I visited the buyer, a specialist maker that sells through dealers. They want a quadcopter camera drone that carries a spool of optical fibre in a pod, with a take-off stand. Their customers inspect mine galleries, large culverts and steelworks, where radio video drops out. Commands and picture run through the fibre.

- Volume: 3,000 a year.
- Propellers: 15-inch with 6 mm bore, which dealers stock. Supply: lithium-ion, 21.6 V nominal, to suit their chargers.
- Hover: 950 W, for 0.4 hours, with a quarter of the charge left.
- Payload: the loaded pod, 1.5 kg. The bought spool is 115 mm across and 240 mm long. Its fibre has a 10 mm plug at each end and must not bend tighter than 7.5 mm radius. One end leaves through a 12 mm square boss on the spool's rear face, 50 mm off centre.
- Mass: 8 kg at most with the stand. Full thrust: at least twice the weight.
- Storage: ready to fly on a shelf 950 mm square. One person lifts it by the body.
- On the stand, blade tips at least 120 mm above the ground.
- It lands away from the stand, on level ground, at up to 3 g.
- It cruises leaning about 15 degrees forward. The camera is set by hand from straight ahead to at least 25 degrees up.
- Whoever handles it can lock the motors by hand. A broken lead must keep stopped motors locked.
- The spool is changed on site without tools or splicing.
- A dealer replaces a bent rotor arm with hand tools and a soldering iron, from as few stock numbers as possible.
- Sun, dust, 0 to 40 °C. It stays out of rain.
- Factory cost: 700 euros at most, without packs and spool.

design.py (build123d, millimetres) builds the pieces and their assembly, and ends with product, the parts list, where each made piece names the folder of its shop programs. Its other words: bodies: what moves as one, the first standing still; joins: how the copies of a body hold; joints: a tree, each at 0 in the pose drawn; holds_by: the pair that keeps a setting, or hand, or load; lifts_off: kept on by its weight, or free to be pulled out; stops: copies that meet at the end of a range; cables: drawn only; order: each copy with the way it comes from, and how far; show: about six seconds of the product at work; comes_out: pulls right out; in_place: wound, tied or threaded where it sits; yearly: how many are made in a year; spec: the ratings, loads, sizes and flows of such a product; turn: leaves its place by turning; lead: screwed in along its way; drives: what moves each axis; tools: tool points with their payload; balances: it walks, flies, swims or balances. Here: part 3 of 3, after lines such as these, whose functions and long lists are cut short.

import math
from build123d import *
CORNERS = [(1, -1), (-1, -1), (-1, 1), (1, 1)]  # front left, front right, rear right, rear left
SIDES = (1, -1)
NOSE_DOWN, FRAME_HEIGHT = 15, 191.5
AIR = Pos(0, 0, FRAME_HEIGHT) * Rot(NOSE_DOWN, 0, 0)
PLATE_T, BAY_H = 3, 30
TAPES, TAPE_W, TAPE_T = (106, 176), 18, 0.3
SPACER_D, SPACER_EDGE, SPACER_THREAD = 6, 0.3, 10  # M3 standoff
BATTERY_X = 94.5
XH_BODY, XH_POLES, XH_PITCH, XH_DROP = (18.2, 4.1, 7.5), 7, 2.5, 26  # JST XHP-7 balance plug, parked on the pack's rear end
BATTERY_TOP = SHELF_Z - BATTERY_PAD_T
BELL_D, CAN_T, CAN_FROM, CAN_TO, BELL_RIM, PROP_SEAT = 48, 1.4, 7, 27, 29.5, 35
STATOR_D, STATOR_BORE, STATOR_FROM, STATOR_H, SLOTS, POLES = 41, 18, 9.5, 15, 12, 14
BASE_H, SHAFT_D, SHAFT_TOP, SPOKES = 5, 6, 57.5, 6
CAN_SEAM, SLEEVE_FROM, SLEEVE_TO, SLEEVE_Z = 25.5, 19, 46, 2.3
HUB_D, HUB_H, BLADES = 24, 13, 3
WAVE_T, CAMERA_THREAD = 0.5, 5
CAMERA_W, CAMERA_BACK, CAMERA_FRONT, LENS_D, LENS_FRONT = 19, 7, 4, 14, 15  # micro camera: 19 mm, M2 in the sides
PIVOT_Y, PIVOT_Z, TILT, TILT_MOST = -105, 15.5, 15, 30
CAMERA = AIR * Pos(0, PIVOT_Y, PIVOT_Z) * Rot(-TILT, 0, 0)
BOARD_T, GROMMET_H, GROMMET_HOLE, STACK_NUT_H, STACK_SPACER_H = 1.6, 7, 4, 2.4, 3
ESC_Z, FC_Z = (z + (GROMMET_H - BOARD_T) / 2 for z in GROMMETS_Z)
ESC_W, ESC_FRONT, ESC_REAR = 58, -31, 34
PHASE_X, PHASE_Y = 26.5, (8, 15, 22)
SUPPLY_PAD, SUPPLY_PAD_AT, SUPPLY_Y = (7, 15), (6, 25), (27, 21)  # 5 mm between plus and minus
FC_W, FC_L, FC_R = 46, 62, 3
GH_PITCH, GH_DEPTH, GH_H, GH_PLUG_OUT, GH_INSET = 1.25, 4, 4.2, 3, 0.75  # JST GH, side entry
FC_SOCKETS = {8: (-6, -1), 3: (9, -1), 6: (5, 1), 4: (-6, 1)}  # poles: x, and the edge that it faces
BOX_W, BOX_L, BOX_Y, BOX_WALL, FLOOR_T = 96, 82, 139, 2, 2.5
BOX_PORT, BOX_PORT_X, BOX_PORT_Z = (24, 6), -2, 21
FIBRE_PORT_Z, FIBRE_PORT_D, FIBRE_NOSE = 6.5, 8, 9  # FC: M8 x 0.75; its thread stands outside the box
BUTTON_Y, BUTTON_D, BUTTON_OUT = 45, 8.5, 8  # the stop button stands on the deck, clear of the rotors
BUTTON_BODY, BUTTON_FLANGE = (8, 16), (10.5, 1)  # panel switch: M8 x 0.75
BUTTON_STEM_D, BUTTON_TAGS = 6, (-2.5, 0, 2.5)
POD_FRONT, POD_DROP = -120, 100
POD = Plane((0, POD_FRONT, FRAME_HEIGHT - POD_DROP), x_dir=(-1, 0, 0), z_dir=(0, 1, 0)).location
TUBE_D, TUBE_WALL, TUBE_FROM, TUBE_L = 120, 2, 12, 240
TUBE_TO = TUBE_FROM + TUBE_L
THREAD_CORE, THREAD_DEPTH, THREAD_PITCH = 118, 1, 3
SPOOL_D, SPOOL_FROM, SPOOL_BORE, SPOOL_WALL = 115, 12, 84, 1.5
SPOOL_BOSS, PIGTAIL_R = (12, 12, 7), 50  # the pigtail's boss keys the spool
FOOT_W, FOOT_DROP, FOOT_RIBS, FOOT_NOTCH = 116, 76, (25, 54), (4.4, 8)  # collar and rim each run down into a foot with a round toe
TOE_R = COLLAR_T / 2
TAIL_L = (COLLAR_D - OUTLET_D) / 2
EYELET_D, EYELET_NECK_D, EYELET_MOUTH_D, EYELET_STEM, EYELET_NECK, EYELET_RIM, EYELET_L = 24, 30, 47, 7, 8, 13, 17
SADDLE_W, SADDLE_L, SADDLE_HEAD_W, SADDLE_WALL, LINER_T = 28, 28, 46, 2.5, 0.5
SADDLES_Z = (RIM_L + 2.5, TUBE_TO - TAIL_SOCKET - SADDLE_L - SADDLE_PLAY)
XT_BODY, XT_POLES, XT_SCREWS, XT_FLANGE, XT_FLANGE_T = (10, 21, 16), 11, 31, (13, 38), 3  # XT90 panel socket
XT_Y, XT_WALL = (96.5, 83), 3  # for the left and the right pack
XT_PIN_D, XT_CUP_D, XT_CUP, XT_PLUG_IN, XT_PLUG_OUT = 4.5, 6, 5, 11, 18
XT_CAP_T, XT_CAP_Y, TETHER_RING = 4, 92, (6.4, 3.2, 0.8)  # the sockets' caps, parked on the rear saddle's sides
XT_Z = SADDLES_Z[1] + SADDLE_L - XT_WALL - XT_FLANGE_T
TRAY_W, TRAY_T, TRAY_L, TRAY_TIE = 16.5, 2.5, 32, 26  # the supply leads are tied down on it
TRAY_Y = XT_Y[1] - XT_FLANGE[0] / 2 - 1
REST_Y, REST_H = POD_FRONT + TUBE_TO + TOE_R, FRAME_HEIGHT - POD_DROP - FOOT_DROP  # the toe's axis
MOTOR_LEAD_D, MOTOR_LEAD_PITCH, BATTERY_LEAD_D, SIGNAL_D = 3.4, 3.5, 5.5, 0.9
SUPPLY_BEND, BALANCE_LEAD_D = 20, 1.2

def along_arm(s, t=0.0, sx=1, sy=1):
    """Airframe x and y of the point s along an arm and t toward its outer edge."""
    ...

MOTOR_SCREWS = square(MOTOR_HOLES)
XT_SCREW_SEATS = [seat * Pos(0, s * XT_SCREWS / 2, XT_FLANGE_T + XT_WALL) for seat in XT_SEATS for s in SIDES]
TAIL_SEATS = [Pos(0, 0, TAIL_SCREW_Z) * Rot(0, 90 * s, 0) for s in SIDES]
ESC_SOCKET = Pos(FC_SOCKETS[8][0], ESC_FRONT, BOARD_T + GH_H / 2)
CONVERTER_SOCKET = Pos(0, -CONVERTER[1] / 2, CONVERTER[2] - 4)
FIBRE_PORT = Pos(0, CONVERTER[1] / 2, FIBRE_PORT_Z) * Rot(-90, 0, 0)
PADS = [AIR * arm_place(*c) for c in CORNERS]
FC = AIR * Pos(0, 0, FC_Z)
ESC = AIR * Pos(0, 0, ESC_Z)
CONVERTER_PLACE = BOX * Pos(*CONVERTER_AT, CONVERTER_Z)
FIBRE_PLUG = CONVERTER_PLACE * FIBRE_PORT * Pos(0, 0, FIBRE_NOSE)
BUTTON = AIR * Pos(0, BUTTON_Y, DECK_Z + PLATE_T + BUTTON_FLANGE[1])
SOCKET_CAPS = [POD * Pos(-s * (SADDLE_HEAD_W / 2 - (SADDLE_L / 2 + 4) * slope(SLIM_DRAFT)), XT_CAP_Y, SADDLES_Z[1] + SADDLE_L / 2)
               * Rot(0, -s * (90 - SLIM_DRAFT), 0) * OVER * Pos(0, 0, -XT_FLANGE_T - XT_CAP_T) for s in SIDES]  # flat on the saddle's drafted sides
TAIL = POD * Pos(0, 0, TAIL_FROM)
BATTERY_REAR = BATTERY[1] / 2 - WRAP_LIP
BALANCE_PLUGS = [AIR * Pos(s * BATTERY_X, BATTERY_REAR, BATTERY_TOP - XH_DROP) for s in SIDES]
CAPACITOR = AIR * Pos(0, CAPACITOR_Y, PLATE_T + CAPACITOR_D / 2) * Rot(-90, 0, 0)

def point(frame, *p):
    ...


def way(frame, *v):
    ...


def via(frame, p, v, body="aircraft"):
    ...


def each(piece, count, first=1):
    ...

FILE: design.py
def put(copies, direction, travel):
    return {"put": copies if isinstance(copies, list) else [copies], "from": direction, "travel": travel}


def joined(copies, other, how):
    return [[c, other, how] for c in copies]


WORLD = Location()
ABOVE, BELOW, AHEAD, BEHIND = way(AIR, 0, 0, 1), way(AIR, 0, 0, -1), way(AIR, 0, -1, 0), way(AIR, 0, 1, 0)
POD_AHEAD, POD_BEHIND, LEFT, RIGHT, PLUMB = [0, -1, 0], [0, 1, 0], [1, 0, 0], [-1, 0, 0], [0, 0, 1]

# Where the inner, middle and outer lead of a front and a rear motor pass: off the arm, under the deck's edge, beside the boards
LEAD_WAYS = {-1: [[(57, 75, 6), (36, 49, 20), (27.5, 27, 22)], [(55, 78, 5.5), (35, 53, 14.5), (27.5, 31, 18.2)], [(53, 81, 5), (34, 56, 10), (27.5, 36, 12.6)]],
             1: [[(57, 76, 14), (37, 59, 27), (27.5, 32, 25)], [(55, 79, 12), (36, 62, 23), (27.5, 36, 21)], [(53, 81, 10), (35, 63, 19.5), (27.5, 40, 17.5)]]}


def motor_lead(k, sx, sy):
    t, z, pad = (k - 1) * MOTOR_LEAD_PITCH, MOTOR_LEAD_D / 2 + 0.1, (PHASE_X, PHASE_Y[k], ESC_Z + BOARD_T + 1.6)
    inward = (*(b - a for a, b in zip(along_arm(0, 0, sx, sy), along_arm(1, 0, sx, sy))), 0)
    lying = [(*along_arm(s, t, sx, sy), SLEEVE_Z) for s in (SLEEVE_FROM, SLEEVE_TO)]
    lying += [(*along_arm(s, t, sx, sy), z) for s in (TAPES[0] - TAPE_W / 2 - 1, TAPES[0] + TAPE_W / 2 + 1, TAPES[1] - TAPE_W / 2 - 1, TAPES[1] + TAPE_W / 2 + 1)]
    free = [Vector(lying[-1]), *(Vector(sx * x, sy * y, z) for x, y, z in (*LEAD_WAYS[sy][k], pad))]
    through = [via(AIR, p, inward) for p in lying]
    through += [via(AIR, tuple(b), tuple((b - a).normalized() + (c - b).normalized())) for a, b, c in zip(free, free[1:], free[2:])]
    through += [via(AIR, tuple(free[-1]), tuple(free[-1] - free[-2]))]
    return {"d": MOTOR_LEAD_D, "finish": "black rubber", "through": through}


def battery_lead(side, pole):
    """From a pack round to its plug; the pole toward +x is plus."""
    x, to, y, z = side * (BATTERY_X - 8) - pole * XT_POLES / 2, pole * XT_POLES / 2, POD_FRONT + XT_Z + XT_FLANGE_T + XT_PLUG_OUT, FRAME_HEIGHT - POD_DROP + XT_Y[side < 0]
    high = FRAME_HEIGHT - POD_DROP + XT_Y[0]
    return {"d": BATTERY_LEAD_D, "finish": "red rubber" if pole > 0 else "black rubber", "through": [
        via(AIR, (x, BATTERY_REAR, BATTERY_TOP - 14), (0, 1, 0)), via(WORLD, (x, y, high), (0, 1, 0)),
        via(WORLD, ((x + to) / 2, y + abs(x - to) / 2, high), (-side, 0, 0)), via(WORLD, (to, y, z), (0, -1, 0))]}


def balance_lead(side, k):
    """From a pack's cell taps to its parked plug."""
    dx = (k - (XH_POLES - 1) / 2) * XH_PITCH
    return {"d": BALANCE_LEAD_D, "finish": "red plastic" if k else "black plastic", "through": [
        via(AIR, (side * BATTERY_X + dx, BATTERY_REAR, BATTERY_TOP - 58), (0, 1, 0)), via(AIR, (side * BATTERY_X + dx, BATTERY_REAR + 7, BATTERY_TOP - 51), (0, 0, 1)),
        via(BALANCE_PLUGS[side < 0], (dx, XH_BODY[1] / 2, -XH_BODY[2]), (0, 0, 1))]}


def supply_lead(side, pole):
    """From a socket's solder cup over the tray and up through the frame to the speed controller."""
    row, x, slant = side < 0, pole * XT_POLES / 2, math.radians(NOSE_DOWN)
    lying, r = TRAY_Y + (1.5 - row) * BATTERY_LEAD_D, SUPPLY_BEND + row * BATTERY_LEAD_D
    centre = (SUPPLY_Y[row] + r, (lying - POD_DROP + r - (SUPPLY_Y[row] + r) * math.sin(slant)) / math.cos(slant))
    bend = [AIR * Pos(x, *centre) * Rot(-angle, 0, 0) for angle in (NOSE_DOWN, 50, 90)]
    return {"d": BATTERY_LEAD_D, "finish": "red rubber" if pole > 0 else "black rubber", "through": [
        via(POD, (-x, XT_Y[row], XT_Z - XT_BODY[2] - XT_CUP), (0, 0, -1)), via(POD, (-x, lying, SADDLES_Z[1] - TRAY_TIE), (0, 0, -1)),
        *[via(place, (0, 0, -r), (0, -1, 0)) for place in bend], via(AIR, (x, SUPPLY_Y[row], ESC_Z - 0.4), (0, 0, 1))]}


def signal_wires(colours, between, end):
    """One wire a pole, from the flight controller's plug; between: points (x, y, z) and their directions; end gives the last point."""
    poles, wires = len(colours), []
    x0, edge = FC_SOCKETS[poles]
    for k, colour in enumerate(colours):
        dx = -edge * (k - (poles - 1) / 2) * GH_PITCH
        start = via(FC, (x0 + dx, edge * (FC_L / 2 - GH_INSET + GH_PLUG_OUT), BOARD_T + GH_H / 2), (0, edge, 0))
        wires.append({"d": SIGNAL_D, "finish": f"{colour} plastic", "through": [start, *[via(AIR, (x + dx, y, z), v) for (x, y, z), v in between], end(dx)]})
    return wires


PORT_Z = PLATE_T + BOX_PORT_Z

# Supply rails
#   VBAT  21.6 V (25.2 full), 44 A in hover, 145 A peak: two packs in parallel, each by two 10 AWG leads and an XT90-S (90 A) to the speed controller and its capacitor.
#         The packs are charged through their balance leads and joined within 0.1 V of each other; pulling both plugs isolates the aircraft.
#         Controller, leads and sockets are soldered on the bench; the sockets then pass through the main plate's slot, and come out that way
#   VBAT  0.2 A by the 8-pole lead from the speed controller to the flight controller, through a 1 A fuse
#   5 V   0.7 A from the flight controller's step-down converter: camera 0.12 A, optical converter 0.4 A, 3.3 V regulator
#   3.3 V 0.2 A: processor, gyroscope, barometer, on-screen display, buzzer, stop latch and motor signal buffer; two diodes let USB feed this rail alone
# Loads and inputs
#   Motors 1 to 4: one 80 A channel each, three soldered 14 AWG leads, 36 A peak; no brakes or encoders, the controller reads the idle phase
#   Speed controller: four motor signals, current and telemetry by the 8-pole lead
# Camera: 5 V, ground and video by the 3-pole lead; the display chip adds volts
#   Optical converter: 5 V, serial and video by the 6-pole lead; the pigtail leads on to the spool
#   Stop button: two channels in a 4-pole lead, to a latch that passes the four motor signals. The processor reads both through 10 k and can override neither.
#     Make contact (pole 1, white): pressed for 0.15 s, it clears the latch and holds it clear.
#     Break contact (pole 4, grey): the latch can be set only while this loop is closed, so a pressed button, a broken loop or an unseated plug keeps the motors locked.
#     A loop that breaks in flight warns the pilot and locks the motors as they are stopped; it does not drop the aircraft.
#     Letting the button out starts nothing: only the pilot's next command at low throttle sets the latch. The buzzer sounds while the channels disagree.
#     It is reached from above with the rotors at rest; turning rotors are stopped over the link, and by the processor when the link is lost
cables = [
    *[motor_lead(k, *c) for c in CORNERS for k in range(3)],
    *[lead(side, pole) for lead in (battery_lead, supply_lead) for side in SIDES for pole in SIDES],
    *[balance_lead(side, k) for side in SIDES for k in range(XH_POLES)],
    *[{"d": 1.5, "finish": "red plastic" if s > 0 else "black plastic", "through": [
        via(CAPACITOR, (s * 3.75, 0, 0), (0, 0, -1)), via(ESC, (s * SUPPLY_PAD_AT[0], SUPPLY_PAD_AT[1] + 5, BOARD_T + 1.1), (0, -1, 0))]} for s in SIDES],
    *signal_wires(("red", "black", "white", "yellow", "orange", "yellow", "orange", "green"),
                  [((FC_SOCKETS[8][0], ESC_FRONT - GH_PLUG_OUT - 7, (FC_Z + ESC_Z + GH_H) / 2 + BOARD_T), (0, 0, -1))],
                  lambda dx: via(ESC * ESC_SOCKET, (dx, -GH_PLUG_OUT, 0), (0, 1, 0))),
    *signal_wires(("red", "black", "yellow"), [((5, -58, 27), (-0.3, -1, 0)), ((0, -80, 12), (0, -1, -0.2))],
                  lambda dx: via(CAMERA, (dx, CAMERA_BACK + GH_PLUG_OUT, 0), (0, -1, 0), "camera")),
    *signal_wires(("red", "black", "green", "blue", "yellow", "black"), [((9, BUTTON_Y, PORT_Z), (0, 1, 0)), ((3, BOX_Y - BOX_L / 2 + 3, PORT_Z), (0, 1, 0))],
                  lambda dx: via(CONVERTER_PLACE * CONVERTER_SOCKET, (dx, -GH_PLUG_OUT, 0), (0, 1, 0))),
    *signal_wires(("white", "black", "black", "grey"),  # folded back over the capacitor, so that the deck can be lifted with its button
                  [((-8, BUTTON_Y, 25), (0, 1, 0.3)), ((-8, 84, 28.5), (0, 1, 0)), ((-8, 88, 26), (0, 0, -1)), ((-8, 84, 23.5), (0, -1, 0)), ((-5, 62, 23.5), (0, -1, 0))],
                  lambda dx: via(BUTTON, (dx if abs(dx) < GH_PITCH else math.copysign(BUTTON_TAGS[2], dx), 1, -BUTTON_BODY[1] - 1.5), (0, -1, 0))),
    *[{"d": 1.5, "finish": "red rubber", "through": [  # tethers of the sockets' caps
        via(POD * seat, (0, s * 3.4, 1), (0, s, 0.6)), via(POD, (-s * 30, XT_CAP_Y, SADDLES_Z[1] + SADDLE_L + 1), (0, 0, -1)),
        via(cap, (s * XT_BODY[0] / 2, 0, XT_FLANGE_T + XT_CAP_T / 2), (-s, 0, 0))]} for s, seat, cap in zip(SIDES, XT_SCREW_SEATS[::3], SOCKET_CAPS)],
    {"d": 2, "finish": "yellow plastic", "through": [
        via(POD, (0, PIGTAIL_R, TUBE_TO + SPOOL_BOSS[2]), (0, 0, 1)), via(TAIL, (0, PIGTAIL_R, 22), (0, 0, 1)), via(FIBRE_PLUG, (0, 80, 38), (0, -1, 0.25)),
        via(FIBRE_PLUG, (0, 22, 44), (0, -1, 0)), via(FIBRE_PLUG, (0, 0, 22), (0, 0, -1))]},
    {"d": 0.5, "finish": "white plastic", "through": [
        via(POD, (0, SPOOL_BORE / 2 + 2, TUBE_TO - 70), (0, -0.4, 1)), via(TAIL, (0, 0, TAIL_L), (0, 0, 1)), via(TAIL, (0, 0, TAIL_L + EYELET_L), (0, 0, 1))]},
]

MOTOR = "brushless outrunner motor 4115 380 KV 6S 12N14P 40 A"
SPEED_CONTROLLER = "4-in-1 brushless speed controller 6S 80 A with current sensor"
MICRO_CAMERA = "analogue micro camera 19 mm 5 V 0.6 W"
SWITCH = "latching push switch M8 24 V 0.1 A, changeover, gold contacts"
GH_USES = (("Drive", 8), ("Camera", 3), ("Link", 6), ("Stop", 4))
SPOOL = "optical fibre spool cartridge 115 x 240, FC plugs at both ends"
XT_SOCKET, XT_PLUG = "XT90E-M panel socket 90 A", "XT90-S anti-spark plug 90 A"
XT_CAP = "soft PVC cap for XT90 panel socket, with short tether and M3 eyelet"
BARE, BLACK, GREEN = "aluminium", "#1c1c1c plastic", "#424d3b plastic"


def made(folder, material, finish, **more):
    return {"folder": folder, "material": material, "finish": finish, **more}


def bought(name, material, finish, grams, **more):
    return {"bought": name, "material": material, "finish": finish, "grams": grams, **more}


def screw(name):  # black zinc-nickel plated for outdoor use
    return {"bought": name, "finish": "blackened steel"}


def thread(d, pitch, start, end, male=False):
    return {"male": male, "d": d, "pitch": pitch, "from": list(start), "to": list(end)}


PROPELLERS = ["Propeller CW-1", "Propeller CCW-1", "Propeller CW-2", "Propeller CCW-2"]
STATORS = [[f"Motor base-{k}", f"Motor stator-{k}", f"Motor winding-{k}", f"Motor sleeve-{k}", *each("Motor bearing outer", 2, 2 * k - 1)] for k in range(1, 5)]
BELLS = [[f"Motor bell-{k}", f"Motor magnets-{k}", f"Motor shaft-{k}", *each("Motor bearing inner", 2, 2 * k - 1)] for k in range(1, 5)]
ROTOR_NAMES = ["front left rotor", "front right rotor", "rear right rotor", "rear left rotor"]
FC_SOCKET_COPIES = ["Drive socket-1", "Camera socket-1", "Link socket-1", "Stop socket-1"]

COUNTS = {"Arm": 4, "Arm bolt": 8, "Arm nut": 8, "Shelf": 2, "Shelf screw": 8, "Deck spacer": 8, "Root screw": 4, "Spacer screw": 4, "Deck screw": 8, "Deck pad": 8,
          "Motor screw": 16, "Outer tape": 4, "Inner tape": 4, "Stack screw": 4, "Stack nut": 4, "Grommet": 8, "Stack spacer": 4, "Stack lock nut": 4, "Drive plug": 2,
          "Link plug": 2, "Box insert": 4, "Box screw": 4, "Converter insert": 2, "Converter screw": 2, "Saddle insert": 4, "Saddle screw": 4, "Saddle bolt": 4, "Saddle nut": 4, "Saddle liner": 2, "Pod strap": 2,
          "Battery pad": 2, "Battery": 2, "Battery strap": 2, "Battery socket": 2, "Battery plug": 2, "Socket pin": 4, "Plug sleeve": 4, "Socket screw": 4,
          "Housing insert": 2, "Housing screw": 2, "Foot insert": 2, "Foot screw": 2, "Stack washer": 4,
          "Balance plug": 2, "Tail insert": 2, "Tail screw": 2, "Tether ring": 2, "Socket cap": 2}
ALL = {piece: each(piece, count) for piece, count in COUNTS.items()}
SINGLES = ["Main plate", "Lower plate", "Top deck", "Insulator", "Speed controller", "Heat spreader", "Capacitor", "Cable tie", "Flight controller", "Camera plug", "Stop plug",
           "Camera housing", "Link box", "Link box floor", "Optical converter", "Fibre plug", "Stop button body", "Stop button cap", "Stop button nut", "Edge trim", "Front saddle", "Rear saddle",
           "Pod tube", "Pod rim", "Spool case", "Spool winding", "Pod collar", "Pod tail", "Eyelet", "Lead tie"]
HOVER = 2160

product = {
    "name": "Fibre-linked 15-inch camera quadcopter with spool pod and take-off stand",
    "yearly": 3000,
    "balances": True,
    "pieces": {
        "Stand": made("stand", "ASA", GREEN),
        "Arm": made("arm", "aluminium 7075-T6", BARE),
        "Main plate": made("main_plate", "aluminium 5052-H32", BARE),
        "Lower plate": made("lower_plate", "aluminium 5052-H32", BARE),
        "Top deck": made("top_deck", "aluminium 5052-H32", BARE),
        "Shelf": made("shelf", "aluminium 5052-H32", BARE),
        "Deck pad": made("deck_pad", "foam", "#45443f foam"),
        "Battery pad": made("battery_pad", "rubber EPDM", "black rubber"),
        "Insulator": made("insulator", "PC", BLACK),
        "Spool cushion": made("spool_cushion", "foam", "#45443f foam"),
        "Camera housing": made("camera_housing", "ASA", "#2c2c2c plastic"),
        "Link box": made("link_box", "ASA", "#2c2c2c plastic"),
        "Link box floor": made("link_box_floor", "ASA", "#2c2c2c plastic"),
        "Front saddle": made("front_saddle", "PA6-GF30", "#55585a plastic"),
        "Rear saddle": made("rear_saddle", "PA6-GF30", "#55585a plastic"),
        "Pod tube": made("pod_tube", "PC", "#48494a plastic"),
        "Pod rim": made("pod_rim", "ASA", GREEN),
        "Pod cap": made("pod_cap", "ASA", BLACK),
        "Pod collar": made("pod_collar", "ASA", "#2c2c2c plastic"),
        "Pod tail": made("pod_tail", "ASA", BLACK),
        "Eyelet": made("eyelet", "aluminium 6061-T6", BARE),
        "Flight controller": made("flight_controller", "FR4", "black plastic"),

        "Motor base": bought(MOTOR, "aluminium", "black paint", 36, threads=[thread(3, 0.5, (x, y, 0), (x, y, BASE_H)) for x, y in MOTOR_SCREWS]),
        "Motor stator": bought(MOTOR, "electrical steel", "steel", 65),
        "Motor winding": bought(MOTOR, "copper", "copper", 60),
        "Motor sleeve": bought(MOTOR, "polyolefin", "#232323 plastic", 1),
        "Motor bearing outer": bought(MOTOR, "bearing steel", "steel", 3),
        "Motor bearing inner": bought(MOTOR, "bearing steel", "steel", 1),
        "Motor bell": bought(MOTOR, "steel", "black paint", 43),
        "Motor magnets": bought(MOTOR, "neodymium", "nickel", 25),
        "Motor shaft": bought(MOTOR, "steel", "steel", 13, threads=[thread(6, 1, (0, 0, PROP_SEAT + HUB_H - 2), (0, 0, SHAFT_TOP), True)]),
        "Propeller CW": bought("three-blade propeller 15 x 6 CW, 6 mm bore", "PA6-GF30", "#30302e plastic", 49),
        "Propeller CCW": bought("three-blade propeller 15 x 6 CCW, 6 mm bore", "PA6-GF30", "#30302e plastic", 49),
        "Speed controller": bought(SPEED_CONTROLLER, "FR4", BLACK, 32),
        "Heat spreader": bought(SPEED_CONTROLLER, "aluminium", "aluminium", 6),
        "Capacitor": bought("electrolytic capacitor 1500 uF 50 V low ESR 18 x 35", "aluminium", BLACK, 14),
        "Camera": bought(MICRO_CAMERA, "ABS", BLACK, 8, threads=[thread(2, 0.4, (s * CAMERA_W / 2, 0, 0), (s * (CAMERA_W / 2 - CAMERA_THREAD), 0, 0)) for s in SIDES]),
        "Camera spring": bought("light single-wave spring 2.2 x 5.5 x 0.2, 17-7 PH, 120 N/mm, free height 0.65, fitted 0.5", "stainless steel", "steel", 0.03),
        "Camera lens": bought(MICRO_CAMERA, "glass", "#4a4866 plastic", 0.15),
        "Optical converter": bought("optical video and serial converter, air unit, 5 V 2 W, FC receptacle", "aluminium", "aluminium", 40,
                                    threads=[thread(8, 0.75, point(FIBRE_PORT, 0, 0, 2), point(FIBRE_PORT, 0, 0, FIBRE_NOSE), True)]),
        "Fibre plug": bought("FC/UPC fibre plug", "brass", "nickel", 5, threads=[thread(8, 0.75, (0, 0, -5), (0, 0, 0))]),
        "Stop button body": bought(SWITCH, "brass", "blackened steel", 4, threads=[thread(8, 0.75, (0, 0, -BUTTON_FLANGE[1]), (0, 0, -BUTTON_BODY[1]), True)]),
        "Stop button nut": bought("panel nut M8 x 0.75, 10 across flats", "brass", "nickel", 0.6, threads=[thread(8, 0.75, (0, 0, 0), (0, 0, -2))]),
        "Stop button cap": bought(SWITCH, "ABS", "#b01c30 plastic", 1),
        "Battery": bought("lithium-ion pack 6S3P 21700, 21.6 V 12.6 Ah 90 A, with 7-pole balance lead", "PVC", "#161616 plastic", 1340),
        "Balance plug": bought("JST XH plug XHP-7", "PA6", "white plastic", 0.8),
        "Battery socket": bought(XT_SOCKET, "PA6", "yellow plastic", 4, threads=[thread(3, 0.5, (0, s * XT_SCREWS / 2, XT_FLANGE_T), (0, s * XT_SCREWS / 2, -XT_FLANGE_T)) for s in SIDES]),
        "Socket pin": bought(XT_SOCKET, "brass", "brass", 3),
        "Battery plug": bought(XT_PLUG, "PA6", "yellow plastic", 3.5),
        "Plug sleeve": bought(XT_PLUG, "brass", "brass", 3),
        "Socket cap": bought(XT_CAP, "PVC", "red rubber", 3),
        "Tether ring": bought(XT_CAP, "steel", "steel", 0.2),
        "Spool case": bought(SPOOL, "PP", GREEN, 130),
        "Spool winding": bought(SPOOL, "glass", "white plastic", 940),
        "Tail screw": bought("knurled thumb screw DIN 653 M3 x 8 with nylon locking patch", "stainless steel", "blackened steel", 2.5, threads=[thread(3, 0.5, (0, 0, 0), (0, 0, -8), True)]),
        **{f"{use} socket": bought(f"JST GH socket SM0{poles}B-GHS-TB", "PA6", "#e6dcc3 plastic", 0.3) for use, poles in GH_USES},
        **{f"{use} plug": bought(f"JST GH plug GHR-0{poles}V-S", "PA6", "#e6dcc3 plastic", 0.2) for use, poles in GH_USES},
        "Grommet": bought("silicone board grommet M3 x 7", "silicone", "#1f8f86 rubber", 0.15),
        "Edge trim": bought("rubber U edge trim for 3 mm sheet, 140 long", "rubber EPDM", "black rubber", 1),
        "Deck spacer": bought("round standoff 6 x 30, M3 at both ends", "aluminium", "black anodised", 2,
                              threads=[thread(3, 0.5, (0, 0, 0), (0, 0, SPACER_THREAD)), thread(3, 0.5, (0, 0, BAY_H), (0, 0, BAY_H - SPACER_THREAD))]),
        "Stack spacer": bought("nylon spacer 3.2 x 6 x 3", "PA6", BLACK, 0.1),
        "Cable tie": bought("cable tie 3.6 x 100", "PA6", BLACK, 0.5, flexible=True),
        "Lead tie": bought("cable tie 3.6 x 100", "PA6", BLACK, 0.5, flexible=True),
        "Outer tape": bought("PVC insulating tape 18 mm", "PVC", "#232323 plastic", 0.4, flexible=True),
        "Inner tape": bought("PVC insulating tape 18 mm", "PVC", "#232323 plastic", 0.5, flexible=True),
        "Battery strap": bought("hook-and-loop webbing strap 25 x 350", "fabric", "black fabric", 9, flexible=True),
        "Pod strap": bought("hook-and-loop webbing strap 20 x 450", "fabric", "black fabric", 9, flexible=True),
        "Saddle liner": bought("self-adhesive rubber tape 28 x 0.5", "rubber", "black rubber", 0.4),

        "Arm bolt": screw("ISO4762 M4x20"), "Arm nut": {"bought": "ISO10511 M4"},
        "Root screw": screw("ISO4762 M3x20"), "Stack screw": {"bought": "ISO4017 M3x30"}, "Camera screw": screw("ISO4762 M2x8"),
        "Motor screw": {"bought": "ISO7380 M3x10"}, "Converter screw": screw("ISO7380 M3x6"),
        **{name: screw("ISO7380 M3x8") for name in ("Shelf screw", "Spacer screw", "Box screw", "Socket screw", "Housing screw", "Foot screw")},
        **{name: screw("ISO10642 M3x8") for name in ("Deck screw", "Saddle screw")},
        "Saddle bolt": screw("ISO10642 M3x12"), "Saddle nut": {"bought": "ISO10511 M3"},
        **{name: {"bought": "INSERT M3x6"} for name in ("Box insert", "Saddle insert", "Tail insert", "Housing insert", "Foot insert")},
        "Converter insert": {"bought": "INSERT M3x4"},
        "Stack washer": {"bought": "ISO7089 M3"}, "Stack nut": {"bought": "ISO4032 M3"}, "Stack lock nut": {"bought": "ISO10511 M3"},
        "Propeller nut": screw("ISO7040 M6"), "Propeller washer": screw("ISO7089 M6"),
    },
    "bodies": {
        "stand": ["Stand-1"],
        "aircraft": [*(c for copies in ALL.values() for c in copies), *(f"{piece}-1" for piece in SINGLES), *FC_SOCKET_COPIES, *(c for motor in STATORS for c in motor)],
        **{name: [*BELLS[k], PROPELLERS[k], f"Propeller washer-{k + 1}", f"Propeller nut-{k + 1}"] for k, name in enumerate(ROTOR_NAMES)},
        "camera": ["Camera-1", "Camera lens-1", "Camera plug-2", *each("Camera screw", 2), *each("Camera spring", 2)],
        "cap": ["Pod cap-1", "Spool cushion-1"],
    },
    "joins": [
        # The inserts are knurled and melted in
        *joined(ALL["Housing insert"], "Camera housing-1", "press"),
        *joined(ALL["Saddle insert"], "Front saddle-1", "press"), *joined(ALL["Tail insert"], "Pod collar-1", "press"),
        *joined(ALL["Box insert"], "Link box-1", "press"), *joined(ALL["Converter insert"] + ALL["Foot insert"], "Link box floor-1", "press"),
        # Each thread that flies without a lock nut has removable, plastic-safe threadlocker
        *[[name, f"Motor base-{k // 4 + 1}", "glue"] for k, name in enumerate(ALL["Motor screw"])],
        *[[name, f"Arm-{k // 2 + 1}", "glue"] for k, name in enumerate(ALL["Shelf screw"])],
        *[[name, f"Battery socket-{k // 2 + 1}", "glue"] for k, name in enumerate(ALL["Socket screw"])],
        *[[name, f"Deck spacer-{k % 8 + 1}", "glue"] for k, name in enumerate(ALL["Deck screw"] + ALL["Root screw"] + ALL["Spacer screw"])],
        *[[*pair, "glue"] for use in ("Saddle", "Box", "Foot", "Converter", "Housing") for pair in zip(ALL[f"{use} screw"], ALL[f"{use} insert"])],
        *[[*pair, "glue"] for pair in zip(ALL["Stack nut"], ALL["Stack screw"])],
        *joined(each("Camera screw", 2), "Camera-1", "glue"), ["Stop button nut-1", "Stop button body-1", "glue"],
        # Self-adhesive
        *joined(ALL["Deck pad"], "Top deck-1", "glue"), ["Insulator-1", "Main plate-1", "glue"],
        *[[f"Battery pad-{k}", f"Shelf-{k}", "glue"] for k in (1, 2)],
        *[[f"Battery strap-{k}", f"{held}-{k}", "tie"] for k in (1, 2) for held in ("Shelf", "Battery")],  # straps close by hook and loop
        *[[f"Plug sleeve-{k}", f"Socket pin-{k}", "press"] for k in range(1, 5)],  # sprung contacts that a hand pulls apart
        *[[f"{tape}-{k}", f"Arm-{k}", "glue"] for tape in ("Outer tape", "Inner tape") for k in range(1, 5)],
        ["Cable tie-1", "Capacitor-1", "tie"], ["Cable tie-1", "Main plate-1", "tie"], ["Lead tie-1", "Rear saddle-1", "tie"],
        *[[*pair, "glue"] for pair in zip(ALL["Balance plug"], ALL["Battery"])],  # by a self-adhesive hook-and-loop dot
        *joined(ALL["Socket cap"], "Rear saddle-1", "glue"),  # parked by such dots too
        *joined(FC_SOCKET_COPIES, "Flight controller-1", "solder"),
        *[[f"{use} plug-1", f"{use} socket-1", "snap"] for use in ("Drive", "Camera", "Link", "Stop")],
        ["Drive plug-2", "Speed controller-1", "snap"], ["Camera plug-2", "Camera-1", "snap"], ["Link plug-2", "Optical converter-1", "snap"],
        ["Saddle liner-1", "Front saddle-1", "glue"], ["Saddle liner-2", "Rear saddle-1", "glue"],
        ["Pod strap-1", "Front saddle-1", "tie"], ["Pod strap-2", "Rear saddle-1", "tie"], *joined(ALL["Pod strap"], "Pod tube-1", "tie"),
        *joined(["Pod rim-1", "Pod collar-1"], "Pod tube-1", "glue"),  # epoxy, as for the eyelet
        ["Eyelet-1", "Pod tail-1", "glue"], ["Spool cushion-1", "Pod cap-1", "glue"],
    ],
    "joints": [
        # The flight controller levels the aircraft before it lets it climb: 29 N from the front rotors rock it on its foot, and it then rises plumb.
        # The stand feels 8 N forward at most, which its friction holds from 0.2 on. Beyond the stand the aircraft flies free
        {"name": "take-off", "type": "turn-slide", "on": "stand", "moves": "aircraft", "at": [0, REST_Y, REST_H], "axis": PLUMB, "about": RIGHT,
         "range": {"slide": [0, 300], "turn": [0, NOSE_DOWN]}, "lifts_off": True, "comes_out": True},
        *[{"name": name, "type": "hinge", "on": "aircraft", "moves": name, "at": point(PADS[k], 0, 0, STATOR_FROM + STATOR_H / 2), "axis": ABOVE if k % 2 else BELOW} for k, name in enumerate(ROTOR_NAMES)],
        {"name": "camera tilt", "type": "hinge", "on": "aircraft", "moves": "camera", "at": point(CAMERA, 0, 0, 0), "axis": RIGHT, "range": [-TILT, TILT_MOST - TILT],
         "holds_by": ["Camera spring-1", "Camera housing-1"]},
        {"name": "pod cap", "type": "screw", "on": "aircraft", "moves": "cap", "at": point(POD, 0, 0, 0), "axis": POD_AHEAD, "pitch": THREAD_PITCH, "range": [0, 1260],
         "comes_out": True, "holds_by": ["Spool cushion-1", "Spool case-1"]},
    ],
    "stops": [*[{"joint": "camera tilt", "at": at, "between": ["Camera-1", "Camera housing-1"]} for at in (-TILT, TILT_MOST - TILT)],
              {"joint": "pod cap", "at": 0, "between": ["Pod cap-1", "Pod rim-1"]}],
    # 380 rpm/V gives 0.025 N m/A: 24 A steady, 36 A peak; 7,000 rpm under the propeller's load
    "drives": [{"joint": name, "by": [f"Motor stator-{k + 1}", f"Motor magnets-{k + 1}"], "rated": 0.6, "peak": 0.9, "speed": 42000, "brake": False} for k, name in enumerate(ROTOR_NAMES)],
    "tools": [{"on": "Pod tube-1", "at": point(POD, 0, 0, TUBE_FROM + TUBE_L / 2), "payload_kg": 1.5}],
    "cables": cables,
    "order": [
        {"put": ["Stand-1"]},
        {"group": "front saddle", "steps": [{"put": ["Front saddle-1"]}, put(ALL["Saddle insert"], ABOVE, 15), put("Saddle liner-1", [0, 0, -1], 10)]},
        {"group": "rear saddle", "steps": [{"put": ["Rear saddle-1"]}, put("Saddle liner-2", [0, 0, -1], 10)]},
        {"group": "speed controller", "steps": [{"put": ["Speed controller-1", "Heat spreader-1"]}, put(ALL["Grommet"][:4], ABOVE, 15)]},
        {"group": "flight controller", "steps": [{"put": ["Flight controller-1"]}, put(FC_SOCKET_COPIES, ABOVE, 10), put(ALL["Grommet"][4:], ABOVE, 15)]},
        {"group": "camera", "steps": [
            {"put": ["Camera housing-1"]}, put(ALL["Housing insert"], BELOW, 15), put(["Camera-1", "Camera lens-1"], way(CAMERA, 0, 0, 1), 40),
            *[put(f"Camera {part}-{k}", side, 30) for k, side in ((1, LEFT), (2, RIGHT)) for part in ("spring", "screw")],
            put("Camera plug-2", way(CAMERA, 0, 1, 0), 20)]},
        {"group": "box cover", "steps": [{"put": ["Link box-1"]}, put(ALL["Box insert"], BELOW, 15)]},
        {"group": "deck", "steps": [{"put": ["Top deck-1"]}, put(["Stop button body-1", "Stop button cap-1"], ABOVE, 30), put("Stop button nut-1", BELOW, 20)]},
        {"group": "link box", "steps": [
            {"put": ["Link box floor-1"]}, put(ALL["Foot insert"], BELOW, 15), put(ALL["Converter insert"], ABOVE, 10), put("Optical converter-1", ABOVE, 20), put(ALL["Converter screw"], ABOVE, 25),
            put("Link plug-2", AHEAD, 12), put("@box cover", ABOVE, 40), put(ALL["Box screw"], BELOW, 15)]},
        {"group": "pod cap", "steps": [{"put": ["Pod cap-1"]}, put("Spool cushion-1", POD_BEHIND, 10)]},
        {"group": "pod collar", "steps": [{"put": ["Pod collar-1"]}, *[put(name, way(TAIL * seat, 0, 0, 1), 15) for name, seat in zip(ALL["Tail insert"], TAIL_SEATS)]]},
        {"group": "pod tail", "steps": [{"put": ["Pod tail-1"]}, put("Eyelet-1", POD_BEHIND, 15)]},
        # The spool is pushed in, and later out, with the tail off; both its plugs are threaded before the tail goes on
        {"group": "pod", "steps": [
            {"put": ["Pod tube-1"]}, put("Pod rim-1", POD_AHEAD, 20), put("@pod collar", POD_BEHIND, 25),
            put(["Spool case-1", "Spool winding-1"], POD_AHEAD, 270), {**put("@pod cap", POD_AHEAD, 15), "lead": THREAD_PITCH, "at": point(POD, 0, 0, 0)},
            put("@pod tail", POD_BEHIND, 25), *[put(name, way(TAIL * seat, 0, 0, 1), 15) for name, seat in zip(ALL["Tail screw"], TAIL_SEATS)]]},
        {"group": "aircraft", "steps": [
            {"put": ["Lower plate-1"]}, put(ALL["Arm"], ABOVE, 30), put("Main plate-1", ABOVE, 30), put(ALL["Arm bolt"], ABOVE, 30), put(ALL["Arm nut"], BELOW, 20),
            put("Edge trim-1", ABOVE, 15), put(ALL["Stack screw"], BELOW, 45), put("Insulator-1", ABOVE, 35), put(ALL["Stack washer"], ABOVE, 35), put(ALL["Stack nut"], ABOVE, 35),
            put(ALL["Deck spacer"], ABOVE, 20), put(ALL["Root screw"], BELOW, 30), put(ALL["Spacer screw"], BELOW, 20),
            put(ALL["Shelf"], BELOW, 20), put(ALL["Shelf screw"], BELOW, 20), put(ALL["Battery pad"], BELOW, 10),
            put("@front saddle", BELOW, 30), put("@rear saddle", BELOW, 30), put(ALL["Saddle screw"] + ALL["Saddle bolt"], ABOVE, 40),
            *[{"put": ALL["Saddle nut"][k::2], "path": [[6 * c for c in BELOW], [15 * c for c in out]]} for k, out in enumerate((AHEAD, BEHIND))],
            *[put(stator + bell, ABOVE, 30) for stator, bell in zip(STATORS, BELLS)], put(ALL["Motor screw"], BELOW, 20),
            put("@speed controller", ABOVE, 40),
            *[{"put": [f"Battery socket-{k + 1}", *each("Socket pin", 2, 2 * k + 1)], "path": [[0, -SADDLE_L, 0], [0, 0, XT_Y[1] + 1 - y], [160, 0, 0]]} for k, y in enumerate(XT_Y)],
            put(ALL["Tether ring"], POD_BEHIND, 10), put(ALL["Socket screw"], POD_BEHIND, 15), put("Socket cap-1", LEFT, 30), put("Socket cap-2", RIGHT, 30), {"put": ["Lead tie-1"], "in_place": "tied"}, put("Capacitor-1", ABOVE, 40), {"put": ["Cable tie-1"], "in_place": "tied"},
            {"put": ALL["Outer tape"] + ALL["Inner tape"], "in_place": "wound"}, put("Drive plug-2", AHEAD, 10),
            put(ALL["Stack spacer"], ABOVE, 30), put("@flight controller", ABOVE, 30), put(ALL["Stack lock nut"], ABOVE, 20),
            put("@camera", ABOVE, 40), put("@link box", ABOVE, 40), put(ALL["Housing screw"] + ALL["Foot screw"], BELOW, 15),
            put(["Drive plug-1", "Camera plug-1"], AHEAD, 10), put(["Link plug-1", "Stop plug-1"], BEHIND, 10),
            put("@deck", ABOVE, 20), put(ALL["Deck screw"], ABOVE, 15), put(ALL["Deck pad"], ABOVE, 10),
            put("@pod", [0, 0, -1], 80), {"put": ALL["Pod strap"], "in_place": "threaded"}, put("Fibre plug-1", BEHIND, 20),
            put("Battery-1", LEFT, 90), put("Battery-2", RIGHT, 90), {"put": ALL["Battery strap"], "in_place": "wound"}, put(ALL["Balance plug"], BEHIND, 15),
            *[put([f"Battery plug-{k}", *each("Plug sleeve", 2, 2 * k - 1)], POD_BEHIND, 25) for k in (1, 2)],
            put(PROPELLERS, ABOVE, 40), put(each("Propeller washer", 4), ABOVE, 20), put(each("Propeller nut", 4), ABOVE, 20)]},
        put("@aircraft", PLUMB, 250),
    ],
    "show": [
        {"move": {"camera tilt": 10}, "seconds": 0.7},
        {"move": {name: HOVER / 2 for name in ROTOR_NAMES}, "seconds": 1.3, "steady": True},
        {"move": {"take-off.turn": NOSE_DOWN, **{name: HOVER for name in ROTOR_NAMES}}, "seconds": 1, "steady": True},
        {"move": {"take-off.slide": 260, **{name: 2 * HOVER for name in ROTOR_NAMES}}, "seconds": 2, "steady": True},
        {"move": {name: 2.5 * HOVER for name in ROTOR_NAMES}, "seconds": 1, "steady": True},
    ],
    "spec": {"grams": 6970, "volts": 21.6, "watts": 950, "run_hours": 0.4,
             "loads": [*[{"on": f"Arm-{k + 1}", "newtons": 40, "way": ABOVE, "at": point(pad, 0, 0, 0)} for k, pad in enumerate(PADS)],
                       # a landing at 3 g, level or nose first, shared by the two ends of the foot that touches
                       *[{"on": name, "newtons": 100, "way": up, "at": point(POD, s * FOOT_RIBS[-1], -FOOT_DROP - TOE_R, z + TOE_R)}
                         for name, z, up in (("Pod collar-1", TUBE_TO, ABOVE), ("Pod rim-1", 0, PLUMB)) for s in SIDES]]},
}
